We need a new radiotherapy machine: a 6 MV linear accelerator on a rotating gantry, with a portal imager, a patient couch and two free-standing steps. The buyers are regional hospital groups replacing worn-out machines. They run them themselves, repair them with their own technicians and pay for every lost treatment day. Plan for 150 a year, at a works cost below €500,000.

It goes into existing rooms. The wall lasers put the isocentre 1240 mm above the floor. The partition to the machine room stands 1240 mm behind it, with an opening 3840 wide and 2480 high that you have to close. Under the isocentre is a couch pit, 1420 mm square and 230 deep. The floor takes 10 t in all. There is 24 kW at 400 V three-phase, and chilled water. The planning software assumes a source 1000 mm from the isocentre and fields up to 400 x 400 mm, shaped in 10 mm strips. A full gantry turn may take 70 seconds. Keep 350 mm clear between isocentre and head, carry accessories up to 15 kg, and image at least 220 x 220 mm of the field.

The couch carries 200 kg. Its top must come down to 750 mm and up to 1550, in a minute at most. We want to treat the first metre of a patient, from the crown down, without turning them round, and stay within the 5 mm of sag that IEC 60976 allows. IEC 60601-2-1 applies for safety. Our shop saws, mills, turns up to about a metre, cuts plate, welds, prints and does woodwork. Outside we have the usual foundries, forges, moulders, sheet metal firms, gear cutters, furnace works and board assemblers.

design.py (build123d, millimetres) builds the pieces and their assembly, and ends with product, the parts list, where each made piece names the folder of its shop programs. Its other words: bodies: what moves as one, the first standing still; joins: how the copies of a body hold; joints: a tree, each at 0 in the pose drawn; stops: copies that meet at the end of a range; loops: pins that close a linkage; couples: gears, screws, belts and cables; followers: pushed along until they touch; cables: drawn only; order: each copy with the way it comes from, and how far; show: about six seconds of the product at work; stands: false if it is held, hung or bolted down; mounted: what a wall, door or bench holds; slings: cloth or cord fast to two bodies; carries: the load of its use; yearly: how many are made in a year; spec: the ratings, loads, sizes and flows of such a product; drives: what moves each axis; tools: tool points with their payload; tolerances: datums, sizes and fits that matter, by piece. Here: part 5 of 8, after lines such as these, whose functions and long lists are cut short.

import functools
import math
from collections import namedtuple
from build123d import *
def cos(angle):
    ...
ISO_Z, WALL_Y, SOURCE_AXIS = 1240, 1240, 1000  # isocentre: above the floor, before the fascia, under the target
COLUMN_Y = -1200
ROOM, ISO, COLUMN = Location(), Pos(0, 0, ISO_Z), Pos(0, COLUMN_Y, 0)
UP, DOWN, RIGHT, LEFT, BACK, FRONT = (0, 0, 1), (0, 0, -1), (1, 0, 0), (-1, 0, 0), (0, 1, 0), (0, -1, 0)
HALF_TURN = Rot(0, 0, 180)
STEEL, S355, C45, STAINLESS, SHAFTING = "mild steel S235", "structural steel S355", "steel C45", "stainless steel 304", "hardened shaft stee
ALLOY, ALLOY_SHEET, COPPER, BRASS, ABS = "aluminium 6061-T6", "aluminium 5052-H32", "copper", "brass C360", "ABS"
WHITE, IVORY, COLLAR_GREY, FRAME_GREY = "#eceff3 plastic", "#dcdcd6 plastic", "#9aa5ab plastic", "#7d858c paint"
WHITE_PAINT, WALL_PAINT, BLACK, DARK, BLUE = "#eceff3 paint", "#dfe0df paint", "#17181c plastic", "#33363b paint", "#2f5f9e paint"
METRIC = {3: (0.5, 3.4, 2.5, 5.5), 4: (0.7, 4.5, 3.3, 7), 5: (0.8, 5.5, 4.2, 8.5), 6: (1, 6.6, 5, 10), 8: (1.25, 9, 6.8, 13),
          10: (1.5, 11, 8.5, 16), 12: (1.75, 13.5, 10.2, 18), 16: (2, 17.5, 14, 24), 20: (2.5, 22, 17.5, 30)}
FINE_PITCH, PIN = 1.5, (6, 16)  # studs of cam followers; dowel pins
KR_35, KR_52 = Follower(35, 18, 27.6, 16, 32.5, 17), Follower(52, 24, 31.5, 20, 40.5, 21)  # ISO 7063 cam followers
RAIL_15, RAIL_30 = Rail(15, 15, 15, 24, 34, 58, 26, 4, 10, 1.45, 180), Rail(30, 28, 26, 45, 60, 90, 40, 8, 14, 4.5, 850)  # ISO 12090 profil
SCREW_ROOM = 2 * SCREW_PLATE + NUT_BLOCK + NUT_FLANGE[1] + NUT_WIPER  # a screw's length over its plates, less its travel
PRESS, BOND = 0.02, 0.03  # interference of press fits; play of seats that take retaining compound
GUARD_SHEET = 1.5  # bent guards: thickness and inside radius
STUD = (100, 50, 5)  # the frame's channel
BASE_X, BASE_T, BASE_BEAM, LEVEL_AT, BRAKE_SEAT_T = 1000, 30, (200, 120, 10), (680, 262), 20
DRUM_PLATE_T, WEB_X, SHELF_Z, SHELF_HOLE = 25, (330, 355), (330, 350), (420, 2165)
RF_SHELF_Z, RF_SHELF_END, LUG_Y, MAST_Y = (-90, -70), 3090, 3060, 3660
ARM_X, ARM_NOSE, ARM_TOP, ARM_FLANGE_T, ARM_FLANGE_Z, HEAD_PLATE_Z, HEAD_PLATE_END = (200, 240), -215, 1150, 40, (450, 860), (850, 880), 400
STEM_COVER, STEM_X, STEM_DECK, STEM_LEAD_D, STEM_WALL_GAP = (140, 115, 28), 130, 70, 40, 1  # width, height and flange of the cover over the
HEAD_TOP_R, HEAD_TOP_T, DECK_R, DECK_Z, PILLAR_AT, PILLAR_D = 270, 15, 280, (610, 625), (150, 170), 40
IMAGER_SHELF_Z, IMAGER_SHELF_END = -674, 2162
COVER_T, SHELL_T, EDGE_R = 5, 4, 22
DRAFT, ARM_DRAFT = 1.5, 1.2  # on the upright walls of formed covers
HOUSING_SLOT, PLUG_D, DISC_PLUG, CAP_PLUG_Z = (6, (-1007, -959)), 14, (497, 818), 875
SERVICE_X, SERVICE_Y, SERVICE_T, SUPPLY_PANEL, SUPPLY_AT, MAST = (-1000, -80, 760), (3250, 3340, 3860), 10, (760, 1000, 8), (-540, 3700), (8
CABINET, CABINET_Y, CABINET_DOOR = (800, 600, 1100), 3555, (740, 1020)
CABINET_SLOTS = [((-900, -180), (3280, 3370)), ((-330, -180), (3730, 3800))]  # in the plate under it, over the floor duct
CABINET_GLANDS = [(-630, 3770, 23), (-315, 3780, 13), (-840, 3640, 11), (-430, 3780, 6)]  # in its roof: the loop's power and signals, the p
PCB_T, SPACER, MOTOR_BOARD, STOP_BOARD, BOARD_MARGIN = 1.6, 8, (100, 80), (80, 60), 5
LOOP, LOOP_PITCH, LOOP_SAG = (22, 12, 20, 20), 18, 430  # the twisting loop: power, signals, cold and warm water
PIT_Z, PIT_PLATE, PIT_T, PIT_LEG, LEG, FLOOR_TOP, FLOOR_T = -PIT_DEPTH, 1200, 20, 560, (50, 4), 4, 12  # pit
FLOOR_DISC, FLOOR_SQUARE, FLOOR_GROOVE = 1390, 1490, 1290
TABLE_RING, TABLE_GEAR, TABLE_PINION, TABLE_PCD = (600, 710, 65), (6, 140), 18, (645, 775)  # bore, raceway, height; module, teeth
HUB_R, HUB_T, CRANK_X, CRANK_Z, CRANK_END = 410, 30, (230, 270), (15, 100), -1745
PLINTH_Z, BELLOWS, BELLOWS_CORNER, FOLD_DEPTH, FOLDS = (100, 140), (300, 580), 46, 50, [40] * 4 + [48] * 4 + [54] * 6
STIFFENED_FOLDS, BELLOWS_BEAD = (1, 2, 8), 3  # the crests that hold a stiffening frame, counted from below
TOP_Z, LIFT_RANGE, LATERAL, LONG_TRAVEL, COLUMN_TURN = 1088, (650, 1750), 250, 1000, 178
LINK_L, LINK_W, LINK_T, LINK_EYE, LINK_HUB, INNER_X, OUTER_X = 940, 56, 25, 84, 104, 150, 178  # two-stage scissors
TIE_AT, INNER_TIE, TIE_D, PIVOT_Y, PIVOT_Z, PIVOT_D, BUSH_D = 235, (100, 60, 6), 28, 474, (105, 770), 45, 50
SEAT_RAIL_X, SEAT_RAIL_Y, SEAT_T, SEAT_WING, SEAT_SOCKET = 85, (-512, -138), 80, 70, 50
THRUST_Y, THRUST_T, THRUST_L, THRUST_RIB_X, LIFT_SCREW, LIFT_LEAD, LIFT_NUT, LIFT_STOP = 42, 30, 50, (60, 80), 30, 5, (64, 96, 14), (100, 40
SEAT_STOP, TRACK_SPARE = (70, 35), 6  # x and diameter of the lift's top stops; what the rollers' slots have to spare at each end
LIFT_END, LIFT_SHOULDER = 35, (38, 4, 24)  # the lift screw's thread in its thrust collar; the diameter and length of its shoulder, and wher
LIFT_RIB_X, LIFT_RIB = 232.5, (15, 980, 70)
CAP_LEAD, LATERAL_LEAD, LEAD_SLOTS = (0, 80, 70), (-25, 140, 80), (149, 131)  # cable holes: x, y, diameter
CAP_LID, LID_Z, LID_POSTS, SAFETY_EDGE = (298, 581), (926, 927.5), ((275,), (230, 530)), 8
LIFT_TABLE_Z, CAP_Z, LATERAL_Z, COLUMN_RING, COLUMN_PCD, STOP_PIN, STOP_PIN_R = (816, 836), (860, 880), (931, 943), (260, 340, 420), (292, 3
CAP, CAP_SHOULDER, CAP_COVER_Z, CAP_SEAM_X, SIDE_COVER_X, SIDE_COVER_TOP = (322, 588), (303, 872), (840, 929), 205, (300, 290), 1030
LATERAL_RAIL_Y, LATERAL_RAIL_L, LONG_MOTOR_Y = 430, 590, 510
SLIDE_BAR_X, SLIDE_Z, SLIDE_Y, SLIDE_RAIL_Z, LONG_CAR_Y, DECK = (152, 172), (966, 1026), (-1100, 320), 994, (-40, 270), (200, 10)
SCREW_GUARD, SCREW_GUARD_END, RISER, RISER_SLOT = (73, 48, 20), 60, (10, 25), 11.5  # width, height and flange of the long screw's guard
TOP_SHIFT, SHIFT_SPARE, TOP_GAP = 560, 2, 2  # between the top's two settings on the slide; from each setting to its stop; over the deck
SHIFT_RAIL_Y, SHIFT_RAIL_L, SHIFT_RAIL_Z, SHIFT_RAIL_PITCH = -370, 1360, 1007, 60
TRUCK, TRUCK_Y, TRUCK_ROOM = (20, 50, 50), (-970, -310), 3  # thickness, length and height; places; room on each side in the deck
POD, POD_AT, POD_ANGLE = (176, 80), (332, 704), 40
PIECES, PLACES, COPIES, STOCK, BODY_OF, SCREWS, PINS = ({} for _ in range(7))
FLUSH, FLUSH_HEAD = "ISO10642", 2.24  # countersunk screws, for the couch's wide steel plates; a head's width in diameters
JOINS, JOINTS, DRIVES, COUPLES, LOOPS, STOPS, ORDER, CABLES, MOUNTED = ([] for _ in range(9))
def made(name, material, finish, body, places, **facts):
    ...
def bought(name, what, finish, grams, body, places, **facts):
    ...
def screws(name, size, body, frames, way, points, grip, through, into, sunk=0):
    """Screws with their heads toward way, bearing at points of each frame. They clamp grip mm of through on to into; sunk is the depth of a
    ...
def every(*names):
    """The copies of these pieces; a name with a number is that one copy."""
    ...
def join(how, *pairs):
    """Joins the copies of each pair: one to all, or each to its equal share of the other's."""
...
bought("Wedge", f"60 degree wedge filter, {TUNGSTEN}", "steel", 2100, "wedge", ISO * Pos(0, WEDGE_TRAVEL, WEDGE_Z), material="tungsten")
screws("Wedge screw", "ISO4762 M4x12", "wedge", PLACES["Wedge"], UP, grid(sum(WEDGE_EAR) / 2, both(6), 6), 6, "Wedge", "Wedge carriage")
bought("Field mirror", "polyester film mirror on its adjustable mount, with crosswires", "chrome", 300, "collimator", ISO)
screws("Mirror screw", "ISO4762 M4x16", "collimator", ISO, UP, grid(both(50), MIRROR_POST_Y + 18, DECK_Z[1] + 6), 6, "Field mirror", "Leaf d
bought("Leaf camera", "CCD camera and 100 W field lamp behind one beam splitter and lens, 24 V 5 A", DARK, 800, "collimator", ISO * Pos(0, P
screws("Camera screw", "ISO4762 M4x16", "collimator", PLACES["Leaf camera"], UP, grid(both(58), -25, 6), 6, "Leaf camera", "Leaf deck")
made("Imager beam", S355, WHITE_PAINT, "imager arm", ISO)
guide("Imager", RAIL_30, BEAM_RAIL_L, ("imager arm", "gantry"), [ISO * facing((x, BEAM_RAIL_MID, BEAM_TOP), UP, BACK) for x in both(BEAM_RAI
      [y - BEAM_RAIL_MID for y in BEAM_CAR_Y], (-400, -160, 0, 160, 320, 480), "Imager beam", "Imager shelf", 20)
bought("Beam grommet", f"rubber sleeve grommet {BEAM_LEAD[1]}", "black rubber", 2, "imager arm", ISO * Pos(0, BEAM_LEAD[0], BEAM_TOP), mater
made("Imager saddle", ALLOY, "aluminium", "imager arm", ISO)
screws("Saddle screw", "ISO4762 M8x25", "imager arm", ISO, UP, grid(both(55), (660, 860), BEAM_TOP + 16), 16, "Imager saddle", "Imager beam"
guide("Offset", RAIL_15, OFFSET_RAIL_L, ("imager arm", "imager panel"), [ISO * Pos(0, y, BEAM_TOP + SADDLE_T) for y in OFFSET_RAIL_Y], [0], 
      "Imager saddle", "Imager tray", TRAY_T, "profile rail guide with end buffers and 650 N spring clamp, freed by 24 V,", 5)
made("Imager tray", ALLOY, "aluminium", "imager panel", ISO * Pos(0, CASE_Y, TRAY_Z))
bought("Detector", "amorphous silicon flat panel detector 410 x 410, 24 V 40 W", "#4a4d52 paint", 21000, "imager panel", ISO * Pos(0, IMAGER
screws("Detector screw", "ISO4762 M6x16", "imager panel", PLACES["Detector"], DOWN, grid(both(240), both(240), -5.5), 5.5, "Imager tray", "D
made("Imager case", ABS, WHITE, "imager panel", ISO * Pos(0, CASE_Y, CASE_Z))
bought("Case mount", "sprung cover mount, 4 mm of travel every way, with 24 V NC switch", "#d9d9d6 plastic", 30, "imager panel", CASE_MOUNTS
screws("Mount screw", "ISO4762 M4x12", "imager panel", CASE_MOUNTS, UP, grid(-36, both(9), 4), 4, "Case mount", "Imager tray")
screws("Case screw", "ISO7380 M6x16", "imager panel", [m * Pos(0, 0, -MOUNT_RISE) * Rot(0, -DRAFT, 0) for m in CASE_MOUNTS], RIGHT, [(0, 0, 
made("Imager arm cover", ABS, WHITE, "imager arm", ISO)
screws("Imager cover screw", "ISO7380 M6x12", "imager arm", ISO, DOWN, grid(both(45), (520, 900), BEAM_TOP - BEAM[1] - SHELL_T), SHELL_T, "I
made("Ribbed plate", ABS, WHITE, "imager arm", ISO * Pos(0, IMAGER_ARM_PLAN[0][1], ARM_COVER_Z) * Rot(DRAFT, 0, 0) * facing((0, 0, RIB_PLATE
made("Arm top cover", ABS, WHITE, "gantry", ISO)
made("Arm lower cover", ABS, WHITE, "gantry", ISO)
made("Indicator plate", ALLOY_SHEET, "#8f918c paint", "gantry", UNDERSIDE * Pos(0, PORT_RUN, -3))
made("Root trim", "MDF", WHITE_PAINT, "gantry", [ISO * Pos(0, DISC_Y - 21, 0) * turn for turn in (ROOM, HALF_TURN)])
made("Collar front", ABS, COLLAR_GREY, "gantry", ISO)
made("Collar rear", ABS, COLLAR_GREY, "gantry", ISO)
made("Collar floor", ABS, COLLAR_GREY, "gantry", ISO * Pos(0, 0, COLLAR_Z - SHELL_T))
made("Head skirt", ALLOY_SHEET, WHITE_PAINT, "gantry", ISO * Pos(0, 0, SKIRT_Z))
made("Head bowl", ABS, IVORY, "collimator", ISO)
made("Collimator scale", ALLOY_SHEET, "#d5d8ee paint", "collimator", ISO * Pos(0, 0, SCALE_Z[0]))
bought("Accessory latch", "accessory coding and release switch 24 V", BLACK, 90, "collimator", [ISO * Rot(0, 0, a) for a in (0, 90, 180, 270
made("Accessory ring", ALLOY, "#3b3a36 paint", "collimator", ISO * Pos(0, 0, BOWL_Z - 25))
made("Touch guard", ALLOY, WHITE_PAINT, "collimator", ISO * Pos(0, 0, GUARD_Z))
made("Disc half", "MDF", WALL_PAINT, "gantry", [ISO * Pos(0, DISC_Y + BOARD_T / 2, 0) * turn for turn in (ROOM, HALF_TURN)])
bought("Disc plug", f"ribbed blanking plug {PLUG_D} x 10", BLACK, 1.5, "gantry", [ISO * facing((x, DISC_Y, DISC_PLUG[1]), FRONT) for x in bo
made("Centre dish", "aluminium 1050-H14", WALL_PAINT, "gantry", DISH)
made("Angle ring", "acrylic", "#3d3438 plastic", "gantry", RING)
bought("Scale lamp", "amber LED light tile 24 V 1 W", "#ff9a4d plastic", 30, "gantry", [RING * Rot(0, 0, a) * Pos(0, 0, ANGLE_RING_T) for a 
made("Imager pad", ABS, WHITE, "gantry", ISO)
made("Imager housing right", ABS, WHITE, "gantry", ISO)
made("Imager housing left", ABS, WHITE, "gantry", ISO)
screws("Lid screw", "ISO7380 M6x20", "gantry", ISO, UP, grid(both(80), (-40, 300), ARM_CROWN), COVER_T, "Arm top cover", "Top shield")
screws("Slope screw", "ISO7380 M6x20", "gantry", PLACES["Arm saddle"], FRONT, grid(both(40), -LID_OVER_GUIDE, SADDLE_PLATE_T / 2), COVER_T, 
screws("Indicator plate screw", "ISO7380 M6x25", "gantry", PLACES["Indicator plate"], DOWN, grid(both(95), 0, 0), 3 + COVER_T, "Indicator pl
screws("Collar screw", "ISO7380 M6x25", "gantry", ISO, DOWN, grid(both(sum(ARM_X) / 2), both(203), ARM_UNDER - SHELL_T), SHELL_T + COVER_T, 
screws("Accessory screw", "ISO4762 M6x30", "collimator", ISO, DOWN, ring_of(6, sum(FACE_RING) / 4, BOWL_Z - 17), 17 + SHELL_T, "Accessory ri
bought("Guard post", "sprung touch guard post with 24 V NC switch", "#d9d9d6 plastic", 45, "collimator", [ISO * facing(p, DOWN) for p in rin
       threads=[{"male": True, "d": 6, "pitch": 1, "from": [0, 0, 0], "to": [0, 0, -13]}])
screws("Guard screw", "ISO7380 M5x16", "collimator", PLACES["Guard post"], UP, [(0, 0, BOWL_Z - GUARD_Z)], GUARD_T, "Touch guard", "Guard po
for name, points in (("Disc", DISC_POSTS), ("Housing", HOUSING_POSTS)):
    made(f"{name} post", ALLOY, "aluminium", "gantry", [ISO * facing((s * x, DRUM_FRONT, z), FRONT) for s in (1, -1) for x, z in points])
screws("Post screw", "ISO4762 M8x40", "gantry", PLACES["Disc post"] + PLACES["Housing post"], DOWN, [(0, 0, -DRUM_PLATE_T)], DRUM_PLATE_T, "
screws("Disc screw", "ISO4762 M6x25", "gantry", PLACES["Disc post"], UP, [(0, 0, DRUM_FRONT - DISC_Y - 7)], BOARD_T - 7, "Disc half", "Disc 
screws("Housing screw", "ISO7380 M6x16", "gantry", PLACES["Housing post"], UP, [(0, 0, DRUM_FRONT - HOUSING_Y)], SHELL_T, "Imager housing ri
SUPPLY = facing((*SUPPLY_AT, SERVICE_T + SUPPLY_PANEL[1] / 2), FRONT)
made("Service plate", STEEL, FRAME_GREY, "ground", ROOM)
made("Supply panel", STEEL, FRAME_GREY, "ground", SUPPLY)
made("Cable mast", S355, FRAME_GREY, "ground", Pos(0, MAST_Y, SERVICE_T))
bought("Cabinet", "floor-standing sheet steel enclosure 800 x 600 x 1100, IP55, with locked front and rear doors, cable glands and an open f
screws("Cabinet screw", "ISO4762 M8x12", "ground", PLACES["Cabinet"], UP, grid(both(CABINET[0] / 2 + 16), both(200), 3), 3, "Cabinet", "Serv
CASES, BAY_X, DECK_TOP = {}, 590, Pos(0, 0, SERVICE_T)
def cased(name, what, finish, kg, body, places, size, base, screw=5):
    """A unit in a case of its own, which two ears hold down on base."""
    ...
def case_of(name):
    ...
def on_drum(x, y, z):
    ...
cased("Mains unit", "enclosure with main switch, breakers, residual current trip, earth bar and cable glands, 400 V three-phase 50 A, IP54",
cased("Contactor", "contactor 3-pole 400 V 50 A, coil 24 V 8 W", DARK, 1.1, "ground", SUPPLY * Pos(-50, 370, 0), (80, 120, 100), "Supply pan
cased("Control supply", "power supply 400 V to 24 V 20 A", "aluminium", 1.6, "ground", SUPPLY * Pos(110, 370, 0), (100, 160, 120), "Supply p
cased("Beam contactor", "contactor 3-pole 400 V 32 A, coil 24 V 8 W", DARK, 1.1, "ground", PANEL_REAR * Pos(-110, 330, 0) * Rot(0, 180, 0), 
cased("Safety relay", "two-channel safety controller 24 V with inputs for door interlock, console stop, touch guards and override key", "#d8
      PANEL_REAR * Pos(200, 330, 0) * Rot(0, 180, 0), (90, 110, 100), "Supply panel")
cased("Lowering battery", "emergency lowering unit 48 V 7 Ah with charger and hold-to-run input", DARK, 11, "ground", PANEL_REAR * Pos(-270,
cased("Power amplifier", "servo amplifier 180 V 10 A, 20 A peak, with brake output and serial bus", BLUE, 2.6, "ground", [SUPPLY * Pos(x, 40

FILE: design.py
cased("Servo amplifier", "DC servo amplifier 48 V 6 A, 12 A peak, with brake output and serial bus", BLUE, 0.9, ["ground"] * 3 + ["gantry"],
      [SUPPLY * Pos(x, 40, 0) for x in (20, 140, 260)] + [on_drum(0, 1900, IMAGER_SHELF_Z + 20)], (70, 160, 110), "Supply panel, Imager shelf")
cased("Drive supply", "transformer and rectifier 400 V to 180 V 20 A and 48 V 20 A", DARK, 55, "ground", DECK_TOP * Pos(-540, 3500, 0) * Rot(0, 0, 90), (220, 620, 260), "Service plate", 8)
cased("Water tank", "stainless header tank 30 l with level switch", "stainless steel", 12, "ground", DECK_TOP * Pos(560, 3640, 0), (280, 300, 420), "Service plate", 8)
cased("Water pump", "circulating pump 400 V 750 W, 30 l/min at 5 bar", BLUE, 16, "ground", DECK_TOP * Pos(240, 3640, 0), (160, 300, 200), "Service plate", 8)
cased("Heat exchanger", "brazed plate heat exchanger 16 kW", "stainless steel", 8, "ground", DECK_TOP * Pos(400, 3400, 0) * Rot(0, 0, 90), (80, 300, 240), "Service plate", 8)
cased("Modulator", "pulse modulator with thyratron, its trigger and heater unit, and pulse network, 12 kV 900 A 3 us", "#b9bcbf paint", 170, "gantry", on_drum(BAY_X, 1718, -SHELF_Z[0]), (420, 400, 560), "Drum shelf", 16)
cased("High tension supply", "oil-filled charging supply 400 V three-phase to 13 kV, 12 kW", "#b9bcbf paint", 270, "gantry", on_drum(-BAY_X, 1718, -SHELF_Z[0]), (420, 400, 560), "Drum shelf", 16)
cased("Pulse transformer", "oil-filled pulse transformer 1:4, 50 kV, with heater windings", "#b9bcbf paint", 55, "gantry", on_drum(505, 1760, SHELF_Z[1]), (240, 340, 260), "Drum shelf", 8)
cased("Card rack", "card rack with dosimetry (320 V), input, relay, trigger, heater, tuner, ion pump and coil supply cards, 400 V 7 kW", "aluminium", 30, "gantry", on_drum(-505, 1760, SHELF_Z[1]), (240, 340, 260), "Drum shelf", 8)
cased("Inclinometer", "two-channel absolute inclinometer 360 degrees, 24 V", DARK, 0.3, "gantry", on_drum(-580, 1500, SHELF_Z[1]), (60, 60, 35), "Drum shelf")
cased("Junction box", "terminal box 400 V 50 A with signal terminals and cable glands, IP54", "#b9bcbf paint", 1.5, "gantry", on_drum(-110, 2850, RF_SHELF_Z[1]), (90, 140, 100), "Source shelf")
cased("Water manifold", "brass water manifold with hose unions, flow switch and temperature sensor", "brass", 2.5, "gantry", on_drum(130, 2850, RF_SHELF_Z[1]), (70, 100, 100), "Source shelf")
cased("Cover switch", "inductive guard switch 24 V, two channels", "#d8b21e plastic", 0.06, "gantry", STEM * Pos(-STEM_COVER[0] / 2 - STEM_COVER[2] - 12, 0, 0), (20, 40, 20), "Magnetron", 4)

# A split rubber plug in each lug grips the four lines of the loop.
LOOP_AT = [(x, z) for x in both(-LOOP_PITCH) for z in both(LOOP_PITCH)]
bought("Loop grip", "split rubber cable transit 90 mm, four holes", "black rubber", 90, ["gantry", "ground"], PLACES["Cable lug"], material="rubber")

# Each frame has an earth screw of its own, on a serrated washer and a pad that is masked from the paint: supply panel, base, fascia, drum and couch.
EARTH_BODIES = ["ground"] * 3 + ["gantry", "turntable"]
EARTHS = [SUPPLY * Pos(-300, 220, 0) * Rot(0, 0, 90), Pos(-900, 1950, BASE_T) * HALF_TURN, Pos(-1450, STUD_Y + 28, STUD[0]) * Rot(0, 0, 90), on_drum(-75, 2660, RF_SHELF_Z[1]) * Rot(0, 0, 90), COLUMN * Pos(-110, 515, CRANK_Z[0] + 20)]
EARTH_WASHER_T = 0.6
bought("Earth washer", "serrated lock washer DIN 6798 A 5.3, pressed flat", "zinc steel", 0.25, EARTH_BODIES, EARTHS)
bought("Earth lug", "tinned ring terminal M5 for 10 mm2", "zinc steel", 4, EARTH_BODIES, [e * Pos(0, 0, EARTH_WASHER_T) for e in EARTHS])
screws("Earth screw", "ISO4762 M5x12", EARTH_BODIES, PLACES["Earth lug"], UP, [(0, 0, 1.5)], 1.5 + EARTH_WASHER_T, "Earth lug", "Supply panel, Base plate, Fascia rail, Source shelf, Couch base")

# Boards stand on spacers: two on the leaf deck, one on the head plate, and the stop board on the supply panel.
MOTOR_BOARDS = [ISO * Pos(x, 172, DECK_Z[1] + SPACER) for x in both(58)] + [ISO * Pos(0, 335, HEAD_PLATE_Z[1] + SPACER) * HALF_TURN]
STOP_BOARD_AT, BOARD_BODIES = SUPPLY * Pos(280, 370, SPACER), ["collimator", "collimator", "gantry", "ground"]
made("Motor board", "FR4", "green", BOARD_BODIES[:3], MOTOR_BOARDS)
made("Stop board", "FR4", "green", "ground", STOP_BOARD_AT)


def board_holes(size):
    return grid(both(size[0] / 2 - BOARD_MARGIN), both(size[1] / 2 - BOARD_MARGIN), 0)


BOARD_FEET = [b * Pos(p) for b, size in zip(MOTOR_BOARDS + [STOP_BOARD_AT], [MOTOR_BOARD] * 3 + [STOP_BOARD]) for p in board_holes(size)]
bought("Board spacer", "nylon spacer 3.2 x 6 x 8", "white plastic", 0.2, [b for b in BOARD_BODIES for _ in range(4)], BOARD_FEET)
screws("Board screw", "ISO4762 M3x16", [b for b in BOARD_BODIES for _ in range(4)], BOARD_FEET, UP, [(0, 0, PCB_T)], PCB_T + SPACER, "Board spacer", "Leaf deck, Head plate, Supply panel")


def make_service_plate():
    (left, step, right), (front, waist, back) = SERVICE_X, SERVICE_Y
    with BuildPart() as part:
        with BuildSketch() as plan:
            outline((left, front), (step, front), (step, waist), (right, waist), (right, back), (left, back))
            fillet(plan.vertices(), 20)
            for xs, ys in CABINET_SLOTS:
                window(xs, ys, 15)
            eye(18, *[(x, y) for x in (left + 25, step + 10, right - 35) for y in (waist + 65, back - 35)])  # anchors
        extrude(amount=SERVICE_T)
        screw_holes("Service plate", part, list(SCREWS))
    return part.part


def make_cabinet():
    """Its doors are drawn shut and in one with it"""
    (wide, deep, high), (door_w, door_h) = CABINET, CABINET_DOOR
    with BuildPart() as part:
        block(wide / 2, deep / 2, (0, high))
        block(wide / 2 + 30, deep / 2 - 40, (0, 3))
        block(door_w / 2, deep / 2 + 4, ((high - door_h) / 2, (high + door_h) / 2))
        for s in (1, -1):
            boss(28, 8, (s * (door_w / 2 - 50), s * deep / 2, high / 2), way=(0, s, 0))  # locks
        block(wide / 2 - 2, deep / 2 - 2, (0, high - 2), Mode.SUBTRACT)
        for x, y, d in CABINET_GLANDS:
            boss(d + 12, 16, (x - SUPPLY_AT[0], y - CABINET_Y, high))
            bore(d, 20, (x - SUPPLY_AT[0], y - CABINET_Y, high - 2))
        screw_holes("Cabinet", part)
    return part.part


def make_supply_panel():
    wide, high, thick = SUPPLY_PANEL
    with BuildPart() as part:
        with BuildSketch() as panel:
            patch(wide / 2, high / 2)
            fillet(panel.vertices().group_by(Axis.Y)[-1], 20)
        extrude(amount=-thick)
        screw_holes("Supply panel", part, list(SCREWS))
    return part.part


def make_cable_mast():
    with BuildPart() as part:
        with BuildSketch():
            box_tube(MAST[0], *MAST)
        extrude(amount=ISO_Z + RF_SHELF_Z[1] - SERVICE_T)
    return part.part


def make_loop_grip():
    with BuildPart() as part:
        with BuildSketch(face_on(7.5)):
            Circle(45 - BOND)
            for d, point in zip(LOOP, LOOP_AT):
                eye(d, point)
        extrude(amount=15)
    return part.part


def make_earth_washer():
    with BuildPart() as part:
        add(plain_ring(10, 5.3, EARTH_WASHER_T))
        with PolarLocations(5, 12):
            Box(2.4, 0.5, 2, mode=Mode.SUBTRACT)
    return part.part


def make_earth_lug():
    with BuildPart() as part:
        boss(11, 1.5)
        block((0, 12), 3, (0, 1.5))
        boss(7, 12, (9, 0, 3.7), way=RIGHT)
        screw_holes("Earth lug", part)
    return part.part


def put_earth(n):
    way = turned(EARTHS[n - 1], UP)
    return put(f"Earth washer-{n}", way=way, travel=20) + put(f"Earth lug-{n}", way=way, travel=20) + fasten("Earth screw", only=slice(n - 1, n))


def make_mains_unit():
    return case_of("Mains unit")


def make_contactor():
    return case_of("Contactor")


def make_control_supply():
    return case_of("Control supply")


def make_beam_contactor():
    return case_of("Beam contactor")


def make_safety_relay():
    return case_of("Safety relay")


def make_lowering_battery():
    return case_of("Lowering battery")


def make_power_amplifier():
    return case_of("Power amplifier")


def make_servo_amplifier():
    return case_of("Servo amplifier")


def make_drive_supply():
    return case_of("Drive supply")


def make_water_tank():
    return case_of("Water tank")


def make_water_pump():
    return case_of("Water pump")


def make_heat_exchanger():
    return case_of("Heat exchanger")


def make_modulator():
    return case_of("Modulator")


def make_high_tension_supply():
    return case_of("High tension supply")


def make_pulse_transformer():
    return case_of("Pulse transformer")


def make_card_rack():
    return case_of("Card rack")


def make_inclinometer():
    return case_of("Inclinometer")


def make_junction_box():
    return case_of("Junction box")


def make_water_manifold():
    return case_of("Water manifold")


def make_cover_switch():
    return case_of("Cover switch")


def bare_board(size):
    with BuildPart() as part:
        with BuildSketch():
            RectangleRounded(*size, 3)
            eye(3.2, *[p[:2] for p in board_holes(size)])
        extrude(amount=PCB_T)
    return part.part


def make_motor_board():
    """A bus node with four H-bridges of 3.6 A, four potentiometer inputs and three switch inputs."""
    return bare_board(MOTOR_BOARD)


def make_stop_board():
    """The stop chain holds its relay in, and the relay the contactor."""
    return bare_board(STOP_BOARD)


def make_board_spacer():
    with BuildPart() as part:
        boss(6, SPACER, way=DOWN)
        bore(METRIC[3][1], SPACER, way=DOWN)
    return part.part


def put_board(n):
    feet = slice(4 * n - 4, 4 * n)
    way = turned(BOARD_FEET[feet][0], UP)
    return put(*every("Board spacer")[feet], way=way, travel=20) + put(every("Motor board", "Stop board")[n - 1], way=way, travel=20) + fasten("Board screw", only=feet)


MOUNTED += every("Service plate")
join("weld", ("Service plate", "Supply panel"), ("Service plate", "Cable mast"), ("Cable mast", "Cable lug-2"))
join("glue", ("Loop grip", "Cable lug"))


# ---------------------------------------------------------------- turntable
RING_Z = PIT_Z + PIT_T
HUB_Z, DISC_UNDER = RING_Z + TABLE_RING[2], FLOOR_TOP - FLOOR_T
TABLE_MOTOR_Y = TABLE_GEAR[0] * (TABLE_GEAR[1] + TABLE_PINION) / 2
TABLE_MOTOR = facing((0, TABLE_MOTOR_Y, HUB_Z + 12), DOWN, BACK)
TABLE_BEARING, TABLE_DRIVE = "sealed four-point slewing ring 852 x 600, 140 teeth of module 6", "worm-geared DC motor 48 V 200 W, 380:1, with brake, and a geared potentiometer with two cam limit switches"
made("Pit plate", STEEL, FRAME_GREY, "ground", Pos(0, 0, PIT_Z))
made("Floor surround", STEEL, "#7a6f62 paint", "ground", [Rot(0, 0, a) for a in (0, 90, 180, 270)])
made("Pit leg", STEEL, FRAME_GREY, "ground", [p * Pos(PIT_LEG, PIT_LEG, RING_Z) for p in PLACES["Floor surround"]])
bought("Table ring inner", TABLE_BEARING, "steel", 52000, "ground", Pos(0, 0, RING_Z))
bought("Table ring outer", TABLE_BEARING, "steel", 70000, "turntable", Pos(0, 0, RING_Z))
screws("Table ring bolt", "ISO4762 M12x60", "ground", ROOM, UP, ring_of(12, TABLE_PCD[0] / 2, RING_Z + 45, 15), 45, "Table ring inner", "Pit plate", 16)
made("Table motor post", STEEL, FRAME_GREY, "ground", [Pos(x, TABLE_MOTOR_Y + 50, RING_Z) for x in both(110)])
made("Table motor plate", STEEL, FRAME_GREY, "ground", Pos(0, TABLE_MOTOR_Y, HUB_Z))
screws("Table post bolt", "ISO4762 M10x90", "ground", PLACES["Table motor post"], UP, grid(0, both(35), TABLE_RING[2] + 12), TABLE_RING[2] + 12, "Table motor plate, Table motor post", "Pit plate")
bought("Table motor", TABLE_DRIVE, DARK, 7500, "ground", TABLE_MOTOR)
bought("Table motor shaft", TABLE_DRIVE, "steel", 400, "table pinion", TABLE_MOTOR)
screws("Table motor screw", "ISO4762 M6x16", "ground", TABLE_MOTOR, UP, grid(both(32), both(32), 5.5), 5.5, "Table motor plate", "Table motor", 6.5)
made("Table pinion", "alloy steel 42CrMo4", "steel", "table pinion", TABLE_MOTOR * Pos(0, 0, 18))
made("Table hub", STEEL, FRAME_GREY, "turntable", Pos(0, 0, HUB_Z))
screws("Table hub bolt", "ISO4762 M12x50", "turntable", ROOM, UP, [p for p in ring_of(20, TABLE_PCD[1] / 2, HUB_Z + HUB_T) if not 200 < abs(p[0]) < 300], HUB_T, "Table hub", "Table ring outer")
made("Table crank", S355, DARK, "turntable", [Pos(x, 0, 0) for x in both(sum(CRANK_X) / 2)])
made("Table knee", STEEL, DARK, "turntable", ROOM)
made("Couch base", S355, DARK, "turntable", COLUMN)
made("Floor disc", ALLOY, "#8b909c paint", "turntable", Pos(0, 0, DISC_UNDER))
screws("Floor screw", "ISO4762 M6x20", "turntable", ROOM, UP, grid(both(sum(CRANK_X) / 2), (-380, -60, 250), DISC_UNDER + 5.5), 5.5, "Floor disc", "Table crank", 6.5)
KNEE_Y, BASE_TOP = (-470, -630), CRANK_Z[0] + 20


def make_pit_plate():
    with BuildPart() as part:
        with BuildSketch():
            patch(PIT_PLATE / 2, (-PIT_PLATE / 2, PIT_PLATE / 2 + 40), 60)
            eye(520)
            for turn in (90, 180, 270):
                with Locations(Rot(0, 0, turn)):
                    window(340, (425, 550), 40)
            eye(26, *[(x, y) for x in both(450) for y in both(450)])  # anchors
        extrude(amount=PIT_T)
        screw_holes("Pit plate", part, ["Table ring bolt", "Table post bolt"])
    return part.part


def make_floor_surround():
    with BuildPart() as part:
        with BuildSketch():
            patch((0, FLOOR_SQUARE / 2), (0, FLOOR_SQUARE / 2))
            eye(FLOOR_DISC + 6)
        extrude(amount=FLOOR_TOP)
    return part.part


def make_pit_leg():
    with BuildPart() as part:
        with BuildSketch():
            box_tube(LEG[0], *LEG)
        extrude(amount=-RING_Z)
    return part.part


def make_table_ring_inner():
    return inner_ring("Table ring inner", *TABLE_RING)


def make_table_ring_outer():
    return outer_ring("Table ring outer", gear_outline(*TABLE_GEAR, 0.3, 90), *TABLE_RING[1:])


def make_table_motor_post():
    with BuildPart() as part:
        block(20, 55, (0, TABLE_RING[2]))
        screw_holes("Table motor post", part)
    return part.part


def make_table_motor_plate():
    with BuildPart() as part:
        with BuildSketch():
            patch(135, (-48, 110), 10)
            eye(34)
        extrude(amount=12)
        screw_holes("Table motor plate", part)
    return part.part


def make_table_motor():
    return worm_motor("Table motor", 90, 96, 25, (70, 20), (82, 110), (70, 36))


def make_table_motor_shaft():
    return keyed_shaft(25, 68, 19)


def make_table_pinion():
    return pinion(TABLE_GEAR[0], TABLE_PINION, 50, 25, 180 / TABLE_PINION)


def make_table_hub():
    with BuildPart() as part:
        with BuildSketch():
            Circle(HUB_R)
            eye(300)
        extrude(amount=HUB_T)
        screw_holes("Table hub", part)
    return part.part


def make_table_crank():
    """It rises from the hub through the floor disc, and runs on under the column."""
    low, (under, over) = HUB_Z + HUB_T, CRANK_Z
    with BuildPart() as part:
        with BuildSketch(side((CRANK_X[0] - CRANK_X[1]) / 2)) as web:
            outline((290, low), (290, DISC_UNDER), (KNEE_Y[0], DISC_UNDER), (KNEE_Y[0] - 110, over), (CRANK_END, over), (CRANK_END, under), (KNEE_Y[1], under), (KNEE_Y[1], -30), (-520, low))
            fillet(corners(web, (KNEE_Y[1], under)), 8)
            eye(48, *[(COLUMN_Y + y, PIVOT_Z[0]) for y in (PIVOT_Y, SEAT_Y)])  # room to draw the lowest axle and the seat pins
        extrude(amount=CRANK_X[1] - CRANK_X[0])
        screw_holes("Table crank", part)
    return part.part


def make_table_knee():
    """It closes the slope between the cranks."""
    with BuildPart() as part:
        with BuildSketch(Plane((0, KNEE_Y[0] - 12, DISC_UNDER), RIGHT, (0, 1, 1))):
            patch(CRANK_X[0], (-140, 0))
        extrude(amount=-12)
    return part.part


def make_couch_base():
    with BuildPart() as part:
        with BuildSketch(level(CRANK_Z[0])):
            patch(CRANK_X[0], (CRANK_END - COLUMN_Y, 540))
        extrude(amount=BASE_TOP - CRANK_Z[0])
        screw_holes("Couch base", part, ["Seat rail screw"])
    return part.part


def make_floor_disc():
    with BuildPart() as part:
        with BuildSketch():
            Circle(FLOOR_DISC / 2)
            window(CRANK_X[1] + 8, (-800, KNEE_Y[0] + 2), 8)
        extrude(amount=FLOOR_T)
        with BuildSketch(level(FLOOR_T)):  # rim of the tread plate
            Circle(FLOOR_GROOVE / 2 + 3)
            eye(FLOOR_GROOVE - 6)
        extrude(amount=-1, mode=Mode.SUBTRACT)
        screw_holes("Floor disc", part)
    return part.part


# ---------------------------------------------------------------- scissor lift
STAGE = (PIVOT_Z[1] - PIVOT_Z[0]) / 2
LINK_ANGLE = math.degrees(math.asin(STAGE / LINK_L))
SEAT_Y, LIFT_SPAN = PIVOT_Y - LINK_L * cos(LINK_ANGLE), [z - TOP_Z for z in LIFT_RANGE]
SEAT_ENDS = [PIVOT_Y - math.sqrt(LINK_L ** 2 - (STAGE + dz / 2) ** 2) for dz in LIFT_SPAN]
FRAMES = {name: COLUMN * Pos(0, (PIVOT_Y + SEAT_Y) / 2, PIVOT_Z[0] + stage * STAGE) * Rot(0, 0, turn) * Rot(LINK_ANGLE, 0, 0)
          for name, stage, turn in (("lower inner", 0.5, 180), ("upper inner", 1.5, 180), ("lower outer", 0.5, 0), ("upper outer", 1.5, 0))}
INNER, OUTER = ["lower inner", "upper inner"], ["lower outer", "upper outer"]
for names, kind, x in ((INNER, "Inner", INNER_X), (OUTER, "Outer", OUTER_X)):
    made(f"{kind} link", S355, BLUE, [n for n in names for _ in "lr"], [FRAMES[n] * Pos(v, 0, 0) for n in names for v in both(x + LINK_T / 2)])
    made(f"{kind} tie", S355, BLUE, names, [FRAMES[n] * Pos(0, TIE_AT, 0) for n in names])
PIVOTS = [((PIVOT_Y, 0), "lower inner", "turntable"), ((SEAT_Y, 0), "lift seat", "lower outer"), (((PIVOT_Y + SEAT_Y) / 2, 0.5), "lower inner", "lower outer"),
          ((SEAT_Y, 1), "lower inner", "upper outer"), ((PIVOT_Y, 1), "upper inner", "lower outer"), (((PIVOT_Y + SEAT_Y) / 2, 1.5), "upper inner", "upper outer"),
          ((PIVOT_Y, 2), "lift table", "upper outer"), ((SEAT_Y, 2), "upper inner", "upper inner")]
PIVOT_AT = [spot(COLUMN, 0, y, PIVOT_Z[0] + stage * STAGE) for (y, stage), _, _ in PIVOTS]
PIVOT_PLACES = [facing(p + Vector(s * OUTER_X, 0, 0), (s, 0, 0)) for p in PIVOT_AT for s in (1, -1)]
INNER_FACE, AXLE_END, THROUGH, TEMPERED = INNER_X + LINK_T, OUTER_X + LINK_T + 0.5, (0, 2, 3, 4, 5, 6), "alloy steel 42CrMo4"
AXLE_BODIES = [p[1] for p in PIVOTS[:7] for _ in "lr"]
made("Pivot axle", TEMPERED, "steel", [PIVOTS[k][1] for k in THROUGH], [facing(PIVOT_AT[k], RIGHT) for k in THROUGH])
made("Seat pin", TEMPERED, "steel", "lift seat", PIVOT_PLACES[2:4])
made("Roller axle", TEMPERED, "steel", "upper inner", facing(PIVOT_AT[7], RIGHT))
made("Pivot cap", STEEL, "zinc steel", AXLE_BODIES, [p * Pos(0, 0, AXLE_END - OUTER_X) for p in PIVOT_PLACES[:14]])
screws("Pivot screw", "ISO4762 M10x20", AXLE_BODIES, PLACES["Pivot cap"], UP, [(0, 0, 6)], 6, "Pivot cap", "Pivot axle, Seat pin")
bought("Pivot bush", "flanged steel-backed PTFE bush 45 x 50 x 27.5", "bronze", 90, [p[2] for p in PIVOTS[:7] for _ in "lr"], PIVOT_PLACES[:14])
bought("Track roller", "cam follower KR 35, sealed", "steel", 170, "upper inner", [p * Pos(0, 0, INNER_FACE - OUTER_X) for p in PIVOT_PLACES[14:]], threads=follower_thread(KR_35))
made("Pivot lug", S355, FRAME_GREY, "turntable", [COLUMN * Pos(x, PIVOT_Y, PIVOT_Z[0]) for x in both(OUTER_X + LINK_T / 2)])
guide("Seat", RAIL_30, SEAT_RAIL_Y[1] - SEAT_RAIL_Y[0], ("turntable", "lift seat"), [COLUMN * facing((x, sum(SEAT_RAIL_Y) / 2, BASE_TOP), UP, BACK) for x in both(SEAT_RAIL_X)],
      [SEAT_Y - sum(SEAT_RAIL_Y) / 2], (-160, 0, 160), "Couch base", "Lift seat", SEAT_WING, sunk=9)
SEAT, THRUST = COLUMN * facing((0, SEAT_Y - SEAT_T / 2, PIVOT_Z[0]), FRONT), COLUMN * facing((0, THRUST_Y + THRUST_T, PIVOT_Z[0]), FRONT)
LIFT_SCREW_L, LIFT_JOURNAL = THRUST_Y + THRUST_T - SEAT_ENDS[0] + SEAT_T / 2 + 34, (22, 32)
ROLLER_SCREW, LIFT_DRIVE = f"planetary roller screw 30 x 5 with an M{LIFT_END} x 1.5 end, flanged nut and safety nut", "geared brushless DC motor 180 V 1.1 kW, 50:1 planetary, with brake, encoder and two cam limit switches"
LIFT_THRUST = f"flanged thrust roller bearing unit M{LIFT_END} x 1.5 with locking collar, 240 kN"
made("Lift seat", S355, FRAME_GREY, "lift seat", COLUMN * Pos(0, SEAT_Y, PIVOT_Z[0]))
made("Thrust plate", S355, FRAME_GREY, "turntable", THRUST)
made("Thrust rib", S355, FRAME_GREY, "turntable", [COLUMN * Pos(x, THRUST_Y + THRUST_T, BASE_TOP) for x in both(sum(THRUST_RIB_X) / 2)])
made("Seat stop", S355, FRAME_GREY, "turntable", [THRUST * Pos(x, 0, THRUST_T) for x in both(SEAT_STOP[0])])
bought("Lift screw", ROLLER_SCREW, "steel", 3900, "lift screw", THRUST, threads=[{"male": True, "d": LIFT_END, "pitch": FINE_PITCH, "from": [0, 0, 0], "to": [0, 0, 1 - THRUST_L]}])
bought("Lift nut", ROLLER_SCREW, "steel", 2100, "lift seat", SEAT)
screws("Lift nut screw", "ISO4762 M8x30", "lift seat", SEAT, UP, ring_of(4, 40, LIFT_NUT[2], 45), LIFT_NUT[2], "Lift nut", "Lift seat")

bought("Thrust housing", LIFT_THRUST, "steel", 3000, "turntable", THRUST)
bought("Thrust collar", LIFT_THRUST, "steel", 650, "lift screw", THRUST, threads=[{"male": False, "d": LIFT_END, "pitch": FINE_PITCH, "from": [0, 0, 0], "to": [0, 0, 1 - THRUST_L]}])
bought("Lift motor", LIFT_DRIVE, DARK, 15000, "turntable", THRUST * Pos(0, 0, -THRUST_L))
bought("Lift motor sleeve", LIFT_DRIVE, "steel", 350, "lift screw", THRUST * Pos(0, 0, -THRUST_L))
screws("Lift motor bolt", "ISO4762 M10x100", "turntable", THRUST, UP, ring_of(4, 47, THRUST_T, 45), THRUST_T + THRUST_L, "Thrust plate, Thrust housing", "Lift motor")
made("Plinth", "MDF", "#d6d5cd paint", "turntable", COLUMN * Pos(0, 0, PLINTH_Z[0]))
screws("Plinth screw", "ISO4762 M6x40", "turntable", COLUMN, UP, grid(both(sum(CRANK_X) / 2), (-480, 0, 400), PLINTH_Z[0] + 28), 28, "Plinth", "Table crank", 12)
bought("Bellows", "pleated bellows 1160 x 600 of coated fabric, 14 folds", "#37464a plastic", 6000, "turntable", COLUMN * Pos(0, 0, PLINTH_Z[1]), material="fabric")
made("Lift lug", S355, FRAME_GREY, "lift table", [COLUMN * Pos(x, PIVOT_Y, PIVOT_Z[1]) for x in both(INNER_X + LINK_T / 2)])
made("Lift stop", S355, FRAME_GREY, "turntable", [COLUMN * Pos(x, LIFT_STOP[1], BASE_TOP) for x in both(LIFT_STOP[0])])
made("Lift track", S355, FRAME_GREY, "lift table", [COLUMN * Pos(x, 0, PIVOT_Z[1]) for x in both(OUTER_X + LINK_T / 2)])
made("Lift table", STEEL, DARK, "lift table", COLUMN * Pos(0, 0, LIFT_TABLE_Z[0]))
made("Lift rib", STEEL, DARK, "lift table", [COLUMN * Pos(x, 0, LIFT_TABLE_Z[0]) for x in both(LIFT_RIB_X)])
screws("Lift table bolt", "ISO4762 M10x25", "lift table", COLUMN, UP, grid(both(INNER_X + LINK_T / 2), (PIVOT_Y - 55, PIVOT_Y + 30), LIFT_TABLE_Z[0] + 9)
       + grid(both(OUTER_X + LINK_T / 2), (SEAT_ENDS[0] - 34, SEAT_ENDS[1] + 34), LIFT_TABLE_Z[0] + 9), 9, "Lift table", "Lift lug, Lift track", 11)
AXLE_SEAT, BUSH_SEAT, LINK_HOLES = PIVOT_D + 0.08, BUSH_D - 3 * PRESS, both(110, 370)


def link(hole):
    """It is deepest at the middle pivot, where it is bent most."""
    ends, upper = [(y, 0) for y in both(LINK_L / 2)], [(-LINK_L / 2, LINK_W / 2), (0, LINK_HUB / 2), (LINK_L / 2, LINK_W / 2)]
    with BuildPart() as part:
        with BuildSketch(side(-LINK_T / 2)) as bar:
            outline(*upper, *[(-y, -z) for y, z in upper])
            with Locations(*ends):
                Circle(LINK_EYE / 2)
            fillet([v for v in bar.vertices() if abs(v.Y) > LINK_W / 2], 60)
            eye(hole, (0, 0), *ends)
            eye(7, *[(y, 0) for y in LINK_HOLES])  # for the boring fixture, then for cable ties
        extrude(amount=LINK_T)
    return part.part


def make_inner_link():
    return link(AXLE_SEAT)


def make_outer_link():
    return link(BUSH_SEAT)


def make_inner_tie():
    """A box, which keeps the two sides of the scissors in step under a load off the middle."""
    with BuildPart() as part:
        with BuildSketch(Plane.YZ):
            box_tube(*INNER_TIE)
        extrude(amount=INNER_X, both=True)
    return part.part


def make_outer_tie():
    with BuildPart() as part:
        boss(TIE_D, 2 * OUTER_X, (-OUTER_X, 0, 0), way=RIGHT)
    return part.part


def make_pivot_axle():
    with BuildPart() as part:
        boss(PIVOT_D, 2 * AXLE_END, (0, 0, -AXLE_END))
        screw_holes("Pivot axle", part)
    return part.part


def make_seat_pin():
    with BuildPart() as part:
        boss(PIVOT_D, AXLE_END - INNER_FACE + SEAT_SOCKET, (0, 0, AXLE_END - OUTER_X), way=DOWN)
        screw_holes("Seat pin", part)
    return part.part


def make_roller_axle():
    with BuildPart() as part:
        boss(PIVOT_D, 2 * INNER_FACE, (0, 0, -INNER_FACE))
        for s in (1, -1):
            follower_seat(KR_35, (0, 0, s * INNER_FACE), way=(0, 0, -s))
    return part.part


def make_pivot_cap():
    return plain_ring(BUSH_D + 10, METRIC[10][1], 6)


def make_pivot_bush():
    r = PIVOT_D / 2 + 0.05
    with BuildPart() as part:
        lathe((r, -2.5), (29, -2.5), (29, 0), (BUSH_D / 2, 0), (BUSH_D / 2, LINK_T), (r, LINK_T))
    return part.part


def make_track_roller():
    return follower(KR_35)


def make_pivot_lug():
    with BuildPart() as part:
        with BuildSketch(side(-LINK_T / 2)) as lug:
            outline((-110, BASE_TOP - PIVOT_Z[0]), (58, BASE_TOP - PIVOT_Z[0]), (46, 46), (-42, 46))
            fillet(lug.vertices().group_by(Axis.Y)[-1], 35)
            eye(BUSH_SEAT)
        extrude(amount=LINK_T)
    return part.part


def make_seat_rail():
    return rail("Seat rail", RAIL_30, SEAT_RAIL_Y[1] - SEAT_RAIL_Y[0])


def make_seat_carriage():
    return carriage("Seat carriage", RAIL_30)


def make_lift_seat():
    """Its wings lie on the carriages, and its dropped ends take the pins."""
    wing = BASE_TOP + RAIL_30.total - PIVOT_Z[0]
    with BuildPart() as part:
        with BuildSketch(face_on(SEAT_T / 2)):
            patch(INNER_FACE, (wing, wing + SEAT_WING))
            patch(52, 58, 8)
            for s in (1, -1):
                patch((s * (INNER_FACE - SEAT_SOCKET - 6), s * INNER_FACE), (-38, 0))
            eye(LIFT_NUT[0] + 2)
        extrude(amount=SEAT_T)
        for s in (1, -1):
            bore(AXLE_SEAT, SEAT_SOCKET, (s * INNER_FACE, 0, 0), way=(-s, 0, 0))
        screw_holes("Lift seat", part)
    return part.part


def make_thrust_plate():
    with BuildPart() as part:
        with BuildSketch():
            outline((-110, BASE_TOP - PIVOT_Z[0]), (110, BASE_TOP - PIVOT_Z[0]), (THRUST_RIB_X[1] + 5, 56), (-THRUST_RIB_X[1] - 5, 56))
            eye(42)
        extrude(amount=THRUST_T)
        screw_holes("Thrust plate", part)
    return part.part


def make_thrust_rib():
    with BuildPart() as part:
        with BuildSketch(side((THRUST_RIB_X[0] - THRUST_RIB_X[1]) / 2)):
            outline((0, 0), (290, 0), (290, 25), (40, 115), (0, 115))
        extrude(amount=THRUST_RIB_X[1] - THRUST_RIB_X[0])
    return part.part


def make_seat_stop():
    """The seat runs against it at the top, so that the screw's whole pull closes through the thrust plate: 94 MPa at 180 kN."""
    with BuildPart() as part:
        boss(SEAT_STOP[1], THRUST_Y - SEAT_ENDS[1] - SEAT_T / 2)
    return part.part


def lift_flat(mode):
    d, long = LIFT_JOURNAL
    block((d / 2 - 2.5, d / 2 + 1), 10, (-long - 1, -2), mode)


def make_lift_screw():
    r, end, (shoulder, land, taper) = (LIFT_JOURNAL[0] + PRESS) / 2, -THRUST_L - LIFT_JOURNAL[1], LIFT_SHOULDER
    with BuildPart() as part:
        lathe((0, end), (r, end), (r, 1 - THRUST_L), (LIFT_END / 2, 1 - THRUST_L), (LIFT_END / 2, 0), (shoulder / 2, 0), (shoulder / 2, land),
              (LIFT_SCREW / 2, taper), (LIFT_SCREW / 2, LIFT_SCREW_L), (0, LIFT_SCREW_L))
        with Locations((0, 0, -THRUST_L)):
            lift_flat(Mode.SUBTRACT)
    return part.part


def make_lift_nut():
    inside, (body, flange, thick) = LIFT_SCREW / 2 + 0.03, LIFT_NUT
    with BuildPart() as part:
        lathe((inside, -SEAT_T + 5), (body / 2, -SEAT_T + 5), (body / 2, 0), (flange / 2, 0), (flange / 2, thick), (23, thick), (23, thick + 18), (inside, thick + 18))
        screw_holes("Lift nut", part)
    return part.part


def make_thrust_housing():
    with BuildPart() as part:
        lathe((21, 0), (58, 0), (58, -THRUST_L), (24, -THRUST_L), (24, 6 - THRUST_L), (35, 6 - THRUST_L), (35, -8), (21, -8))
        screw_holes("Thrust housing", part)
    return part.part


def make_thrust_collar():
    with BuildPart() as part:
        lathe((LIFT_END / 2, 0), (20, 0), (20, -8.03), (34.97, -8.03), (34.97, 6.03 - THRUST_L), (23, 6.03 - THRUST_L), (23, 1 - THRUST_L), (LIFT_END / 2, 1 - THRUST_L))
    return part.part


LIFT_MOTOR = ((116, 95), (110, 140), (96, 55))


def make_lift_motor():
    return inline_motor("Lift motor", 40, *LIFT_MOTOR)


def make_lift_motor_sleeve():
    with BuildPart() as part:
        boss(40, 59, (0, 0, -1), way=DOWN)
        bore(LIFT_JOURNAL[0], LIFT_JOURNAL[1] + 1, way=DOWN)
        lift_flat(Mode.ADD)
    return part.part


def column_plan(inset, corner=BELLOWS_CORNER):
    """The column's oblong with cut corners."""
    x, y, c = BELLOWS[0] - inset, BELLOWS[1] - inset, corner - inset * (2 - math.sqrt(2)) / 2
    half = [(x - c, -y), (x, c - y), (x, y - c), (x - c, y)]
    return half + [(-u, -v) for u, v in half]


def make_plinth():
    with BuildPart() as part:
        with BuildSketch():
            outline(*column_plan(0))
            window(CRANK_X[0] + 2, 536, 12)
        extrude(amount=PLINTH_Z[1] - PLINTH_Z[0])
        screw_holes("Plinth", part)
    return part.part


def make_bellows():
    """The lower folds close up under its own weight."""
    rows, z = [(0, 0)], 0
    for pitch in FOLDS:
        rows += [(z + pitch / 2, FOLD_DEPTH), (z + pitch, 0)]
        z += pitch
    with BuildPart() as part:
        for wall, mode in ((0, Mode.ADD), (4, Mode.SUBTRACT)):
            loft([Face(Wire.make_polygon([(x, y, z) for x, y in column_plan(inset + wall)])) for z, inset in rows], ruled=True, mode=mode)
        for k in STIFFENED_FOLDS:
            with BuildSketch(level(sum(FOLDS[:k]))):
                outline(*column_plan(-BELLOWS_BEAD))
                outline(*column_plan(BELLOWS_BEAD), mode=Mode.SUBTRACT)
            extrude(amount=BELLOWS_BEAD, both=True)
    return part.part


def make_lift_lug():
    top = LIFT_TABLE_Z[0] - PIVOT_Z[1]
    with BuildPart() as part:
        with BuildSketch(side(-LINK_T / 2)) as lug:
            outline((-75, top), (-75, 15), (-35, -LINK_EYE / 2), (46, -LINK_EYE / 2), (46, top))
            fillet(lug.vertices().group_by(Axis.Y)[0], 35)
            eye(AXLE_SEAT)
        extrude(amount=LINK_T)
        screw_holes("Lift lug", part)
    return part.part


def make_lift_stop():
    """The lift table comes down on it."""
    with BuildPart() as part:
        boss(LIFT_STOP[2], LIFT_TABLE_Z[0] + LIFT_SPAN[0] - BASE_TOP)
    return part.part


def make_lift_track():
    """The roller never reaches the ends of its slot."""
    with BuildPart() as part:
        with BuildSketch(side(-LINK_T / 2)):
            near, far, top = SEAT_ENDS[0] - 50, SEAT_ENDS[1] + 50, LIFT_TABLE_Z[0] - PIVOT_Z[1]
            outline((near, top), (near, -14), (near + 20, -34), (far - 65, -34), (far, -24), (far, top))  # the link comes up under its far end
            with Locations((sum(SEAT_ENDS) / 2, 0)):
                SlotCenterToCenter(SEAT_ENDS[1] - SEAT_ENDS[0] + 2 * TRACK_SPARE, KR_35.d + 0.2, mode=Mode.SUBTRACT)
        extrude(amount=LINK_T)
        screw_holes("Lift track", part)
    return part.part


def make_lift_table():
    with BuildPart() as part:
        with BuildSketch():
            outline(*column_plan(0))
            eye(200)
            window(70, (270, 420), 30)
            window(130, (-500, -290), 30)
            eye(STOP_PIN - 1.5 * PRESS, (0, STOP_PIN_R))
        extrude(amount=LIFT_TABLE_Z[1] - LIFT_TABLE_Z[0])
        screw_holes("Lift table", part, ["Column ring bolt"])
    return part.part


def make_lift_rib():
    thick, long, deep = LIFT_RIB
    with BuildPart() as part:
        block(thick / 2, long / 2, (-deep, 0))
    return part.part


# ---------------------------------------------------------------- column cap and slides
COLUMN_BEARING, COLUMN_RING_H = "crossed roller slewing ring 420 x 260 with spring-applied holding brake 900 N m, zero detent and absolute encoder, 24 V", CAP_Z[0] - LIFT_TABLE_Z[1]
bought("Column ring inner", COLUMN_BEARING, "steel", 6400, "lift table", COLUMN * Pos(0, 0, LIFT_TABLE_Z[1]))
bought("Column ring outer", COLUMN_BEARING, "steel", 7200, "column", COLUMN * Pos(0, 0, LIFT_TABLE_Z[1]))
screws("Column ring bolt", "ISO4762 M8x25", "lift table", COLUMN, UP, ring_of(8, COLUMN_PCD[0] / 2, LIFT_TABLE_Z[1] + 12, 22.5), 12, "Column ring inner", "Lift table", 8)
bought("Column stop", f"hardened dowel pin ISO 8734, {STOP_PIN} m6 x 40", "steel", 16, ["lift table", "column"], [COLUMN * Pos(0, STOP_PIN_R, LIFT_TABLE_Z[0] + 2), COLUMN * Pos(0, -STOP_PIN_R, CAP_Z[1] - 42)])
made("Cap plate", STEEL, "zinc steel", "column", COLUMN * Pos(0, 0, CAP_Z[0]))
screws("Cap bolt", "ISO4762 M8x25", "column", COLUMN, UP, ring_of(8, COLUMN_PCD[1] / 2, CAP_Z[0] + 11, 22.5), 11, "Cap plate", "Column ring outer", 9)
guide("Lateral", RAIL_30, LATERAL_RAIL_L, ("column", "lateral slide"), [COLUMN * Pos(0, y, CAP_Z[1]) for y in both(LATERAL_RAIL_Y)], [0], both(80, 240), "Cap plate", "Lateral plate, Carriage pad",
      LATERAL_Z[1] - CAP_Z[1] - RAIL_30.total, "profile roller guide", kind=FLUSH)
# A lid closes the cap where the lateral plate leaves it bare; the plate stands on pads and spacers that run in its slots.
PAD_H, LID_FEET = LATERAL_Z[0] - CAP_Z[1] - RAIL_30.total, grid(both(*LID_POSTS[0]), both(*LID_POSTS[1]), CAP_Z[1])

made("Carriage pad", STEEL, "zinc steel", "lateral slide", [c * Pos(0, y, RAIL_30.total) for c in PLACES["Lateral carriage"] for y in both(RAIL_30.holes / 2)])
bought("Block spacer", "steel spacer 5.3 x 9 x 6", "zinc steel", 2, "lateral slide", [p * Pos(0, 0, -SLIDES[1].grip) for p in PLACES["Lateral block screw"]])
made("Cap lid", STAINLESS, "stainless steel", "column", COLUMN * Pos(0, 0, LID_Z[0]))
made("Lid post", ALLOY, "aluminium", "column", [COLUMN * Pos(p) for p in LID_FEET])
screws("Lid post screw", "ISO4762 M4x30", "column", PLACES["Lid post"], DOWN, [(0, 0, CAP_Z[0] - CAP_Z[1])], CAP_Z[1] - CAP_Z[0], "Cap plate", "Lid post")
screws("Cap lid screw", "ISO7380 M4x10", "column", PLACES["Lid post"], UP, [(0, 0, LID_Z[1] - CAP_Z[1])], LID_Z[1] - LID_Z[0], "Cap lid", "Lid post")
for name, (x, y, d), z in (("Cap", CAP_LEAD, CAP_Z[1]), ("Lateral", LATERAL_LEAD, LATERAL_Z[1])):
    bought(f"{name} grommet", f"rubber sleeve grommet {d}", "black rubber", 10, "column" if name == "Cap" else "lateral slide", COLUMN * Pos(x, y, z), material="rubber")
SIDES = [COLUMN, COLUMN * HALF_TURN]
made("Cap side cover", ABS, IVORY, "column", SIDES)
made("Cap end panel", ABS, IVORY, "column", SIDES)
bought("Cap plug", f"ribbed blanking plug {PLUG_D} x 4", BLACK, 1, "column", [end * facing((0, CAP[1], CAP_PLUG_Z), BACK) for end in SIDES], material="polyethylene")
screws("Cap panel screw", "ISO7380 M6x16", "column", SIDES, BACK, grid(both(150), CAP[1], sum(CAP_Z) / 2), SHELL_T, "Cap end panel", "Cap plate")
screws("Cap cover screw", "ISO7380 M6x16", "column", [end * Pos(s * CAP_SEAM_X, CAP[1], 0) * Rot(0, 0, -s * DRAFT) * Pos(s * 35, 0, 0) for end in SIDES for s in (1, -1)], BACK,
       [(0, 0, sum(CAP_Z) / 2)], SHELL_T, "Cap side cover", "Cap plate")
made("Lateral plate", STEEL, "#dcdcd6 paint", "lateral slide", COLUMN * Pos(0, 0, LATERAL_Z[0]))
bought("Safety edge", "self-adhesive rubber safety edge 8 x 12, 1140 long, 24 V NC", "#dcdcd6 rubber", 120, "lateral slide", [end * Pos(SIDE_COVER_X[0] - SAFETY_EDGE, 0, LATERAL_Z[0]) for end in SIDES], material="rubber")
CHEEK_X, SLIDE_MID, SLIDE_L = SLIDE_BAR_X[1] + RAIL_30.total, sum(SLIDE_Y) / 2, SLIDE_Y[1] - SLIDE_Y[0]
CHEEKS, BARS = [COLUMN * Pos(x, 0, LATERAL_Z[1]) for x in both(CHEEK_X + 10)], [COLUMN * Pos(x, SLIDE_MID, SLIDE_Z[0]) for x in both(sum(SLIDE_BAR_X) / 2)]
made("Slide cheek", ALLOY, "aluminium", "lateral slide", CHEEKS)
screws("Cheek screw", f"{FLUSH} M6x25", "lateral slide", CHEEKS, DOWN, grid(0, (-500, -110, 115, 340, 520), LATERAL_Z[0] - LATERAL_Z[1]), LATERAL_Z[1] - LATERAL_Z[0], "Lateral plate", "Slide cheek")
made("Slide bar", STEEL, "#dcdcd6 paint", "long slide", BARS)
guide("Long", RAIL_30, SLIDE_L - 10, ("long slide", "lateral slide"), [COLUMN * facing((s * SLIDE_BAR_X[1], SLIDE_MID, SLIDE_RAIL_Z), (s, 0, 0)) for s in (1, -1)],
      [y - SLIDE_MID for y in LONG_CAR_Y], list(range(-680, 680, 160)), "Slide bar", "Slide cheek", 20)
made("Slide deck", STEEL, "#2a2a2c paint", "long slide", COLUMN * Pos(0, SLIDE_MID, SLIDE_Z[1]))
screws("Deck screw", f"{FLUSH} M5x30", "long slide", BARS, UP, grid(0, (-600, -300, 0, 300, 600), SLIDE_Z[1] - SLIDE_Z[0] + DECK[1]), DECK[1], "Slide deck", "Slide bar")
# The top rides on four trucks between the bars. Before the patient lies down it is locked back, for the head, or forward, for chest, abdomen and pelvis
TOP_UNDER, TRUCK_X = SLIDE_Z[1] + DECK[1] + TOP_GAP, SLIDE_BAR_X[0] - RAIL_15.total - TRUCK[0] / 2
SHIFT_CARS, SHIFT_HOLES = [y - SHIFT_RAIL_Y for y in TRUCK_Y], SHIFT_RAIL_L // (2 * SHIFT_RAIL_PITCH)
SHIFT_FIXINGS = [k * SHIFT_RAIL_PITCH for k in range(-SHIFT_HOLES, SHIFT_HOLES + 1) if k * SHIFT_RAIL_PITCH not in SHIFT_CARS]
guide("Shift", RAIL_15, SHIFT_RAIL_L, ("long slide", "top"), [COLUMN * facing((s * SLIDE_BAR_X[0], SHIFT_RAIL_Y, SHIFT_RAIL_Z), (-s, 0, 0)) for s in (1, -1)],
      SHIFT_CARS, SHIFT_FIXINGS, "Slide bar", "Top truck", TRUCK[0])
made("Top truck", STEEL, "zinc steel", "top", [COLUMN * Pos(p) for p in grid(both(TRUCK_X), TRUCK_Y, TOP_UNDER)])
made("Nut riser", ALLOY, "aluminium", "long slide", PLACES["Nut block"][2])
# The long screw lies under a guard wherever the top can leave it bare. The handle passes close over that and between the covers,
# so their ends carry safety edges, which stop the slide before a finger is caught
GUARD_START = LONG_MOTOR_Y - LONG_TRAVEL - SCREW_ROOM
RISER_SLOT_START = GUARD_START + 20
made("Screw guard", STAINLESS, "stainless steel", "lateral slide", COLUMN * Pos(0, 0, LATERAL_Z[1]))
screws("Screw guard screw", "ISO7380 M4x10", "lateral slide", PLACES["Screw guard"], UP, grid(both(SCREW_GUARD[0] / 2 + 12), (-520, -250, 30), GUARD_SHEET), GUARD_SHEET, "Screw guard", "Lateral plate")
bought("Guard bumper", "self-adhesive safety bumper 73 x 48 x 12, 24 V NC", "#dcdcd6 plastic", 25, "lateral slide", COLUMN * Pos(0, GUARD_START, LATERAL_Z[1]))
bought("Cover edge", f"self-adhesive rubber safety edge {SAFETY_EDGE} x 12, 70 long, 24 V NC", "#dcdcd6 rubber", 8, "lateral slide", [COLUMN * Pos(x, -CAP[1], LATERAL_Z[1]) * Rot(-DRAFT, 0, 0) for x in both(CAP_SEAM_X + 7)], material="rubber")
made("Slide handle", ABS, IVORY, "long slide", [COLUMN * Pos(0, SLIDE_Y[0] - 15, 0) * t for t in (ROOM, HALF_TURN)])
screws("Handle screw", "ISO4762 M6x45", "long slide", BARS, FRONT, grid(0, -SLIDE_L / 2 - 30, (14, 42)), 30, "Slide handle", "Slide bar")
made("Slide cover", ABS, IVORY, "lateral slide", SIDES)
screws("Slide cover screw", "ISO7380 M6x16", "lateral slide", CHEEKS, UP, grid(0, both(450), SIDE_COVER_TOP - LATERAL_Z[1]), SHELL_T, "Slide cover", "Slide cheek")
SIDE_LEAN = math.degrees(math.atan((SIDE_COVER_X[0] - SIDE_COVER_X[1]) / (SIDE_COVER_TOP - LATERAL_Z[1])))
SIDE_FACE = [COLUMN * Pos(s * SIDE_COVER_X[0], 0, LATERAL_Z[1]) * Rot(0, -s * SIDE_LEAN, 0) * Pos(s * 1.24, 0, 0) for s in (1, -1)]
made("Side fascia", ABS, IVORY, "lateral slide", SIDE_FACE)
screws("Fascia screw", "TAPPING 3.5x9.5", "lateral slide", [f * t for f, t in zip(SIDE_FACE, (ROOM, HALF_TURN))], RIGHT, grid(1, both(545), 42), 2, "Side fascia", "Slide cover")
PODS = [COLUMN * Pos(s * POD_AT[0], POD_AT[1], 0) * Rot(0, 0, 90 - s * (90 - POD_ANGLE)) for s in (1, -1)]
made("Pod top", "PETG", WHITE, "lateral slide", [p * Pos(0, 0, LATERAL_Z[1]) for p in PODS])
made("Pod bottom", "PETG", IVORY, "lateral slide", [p * Pos(0, 0, LATERAL_Z[0]) for p in PODS])
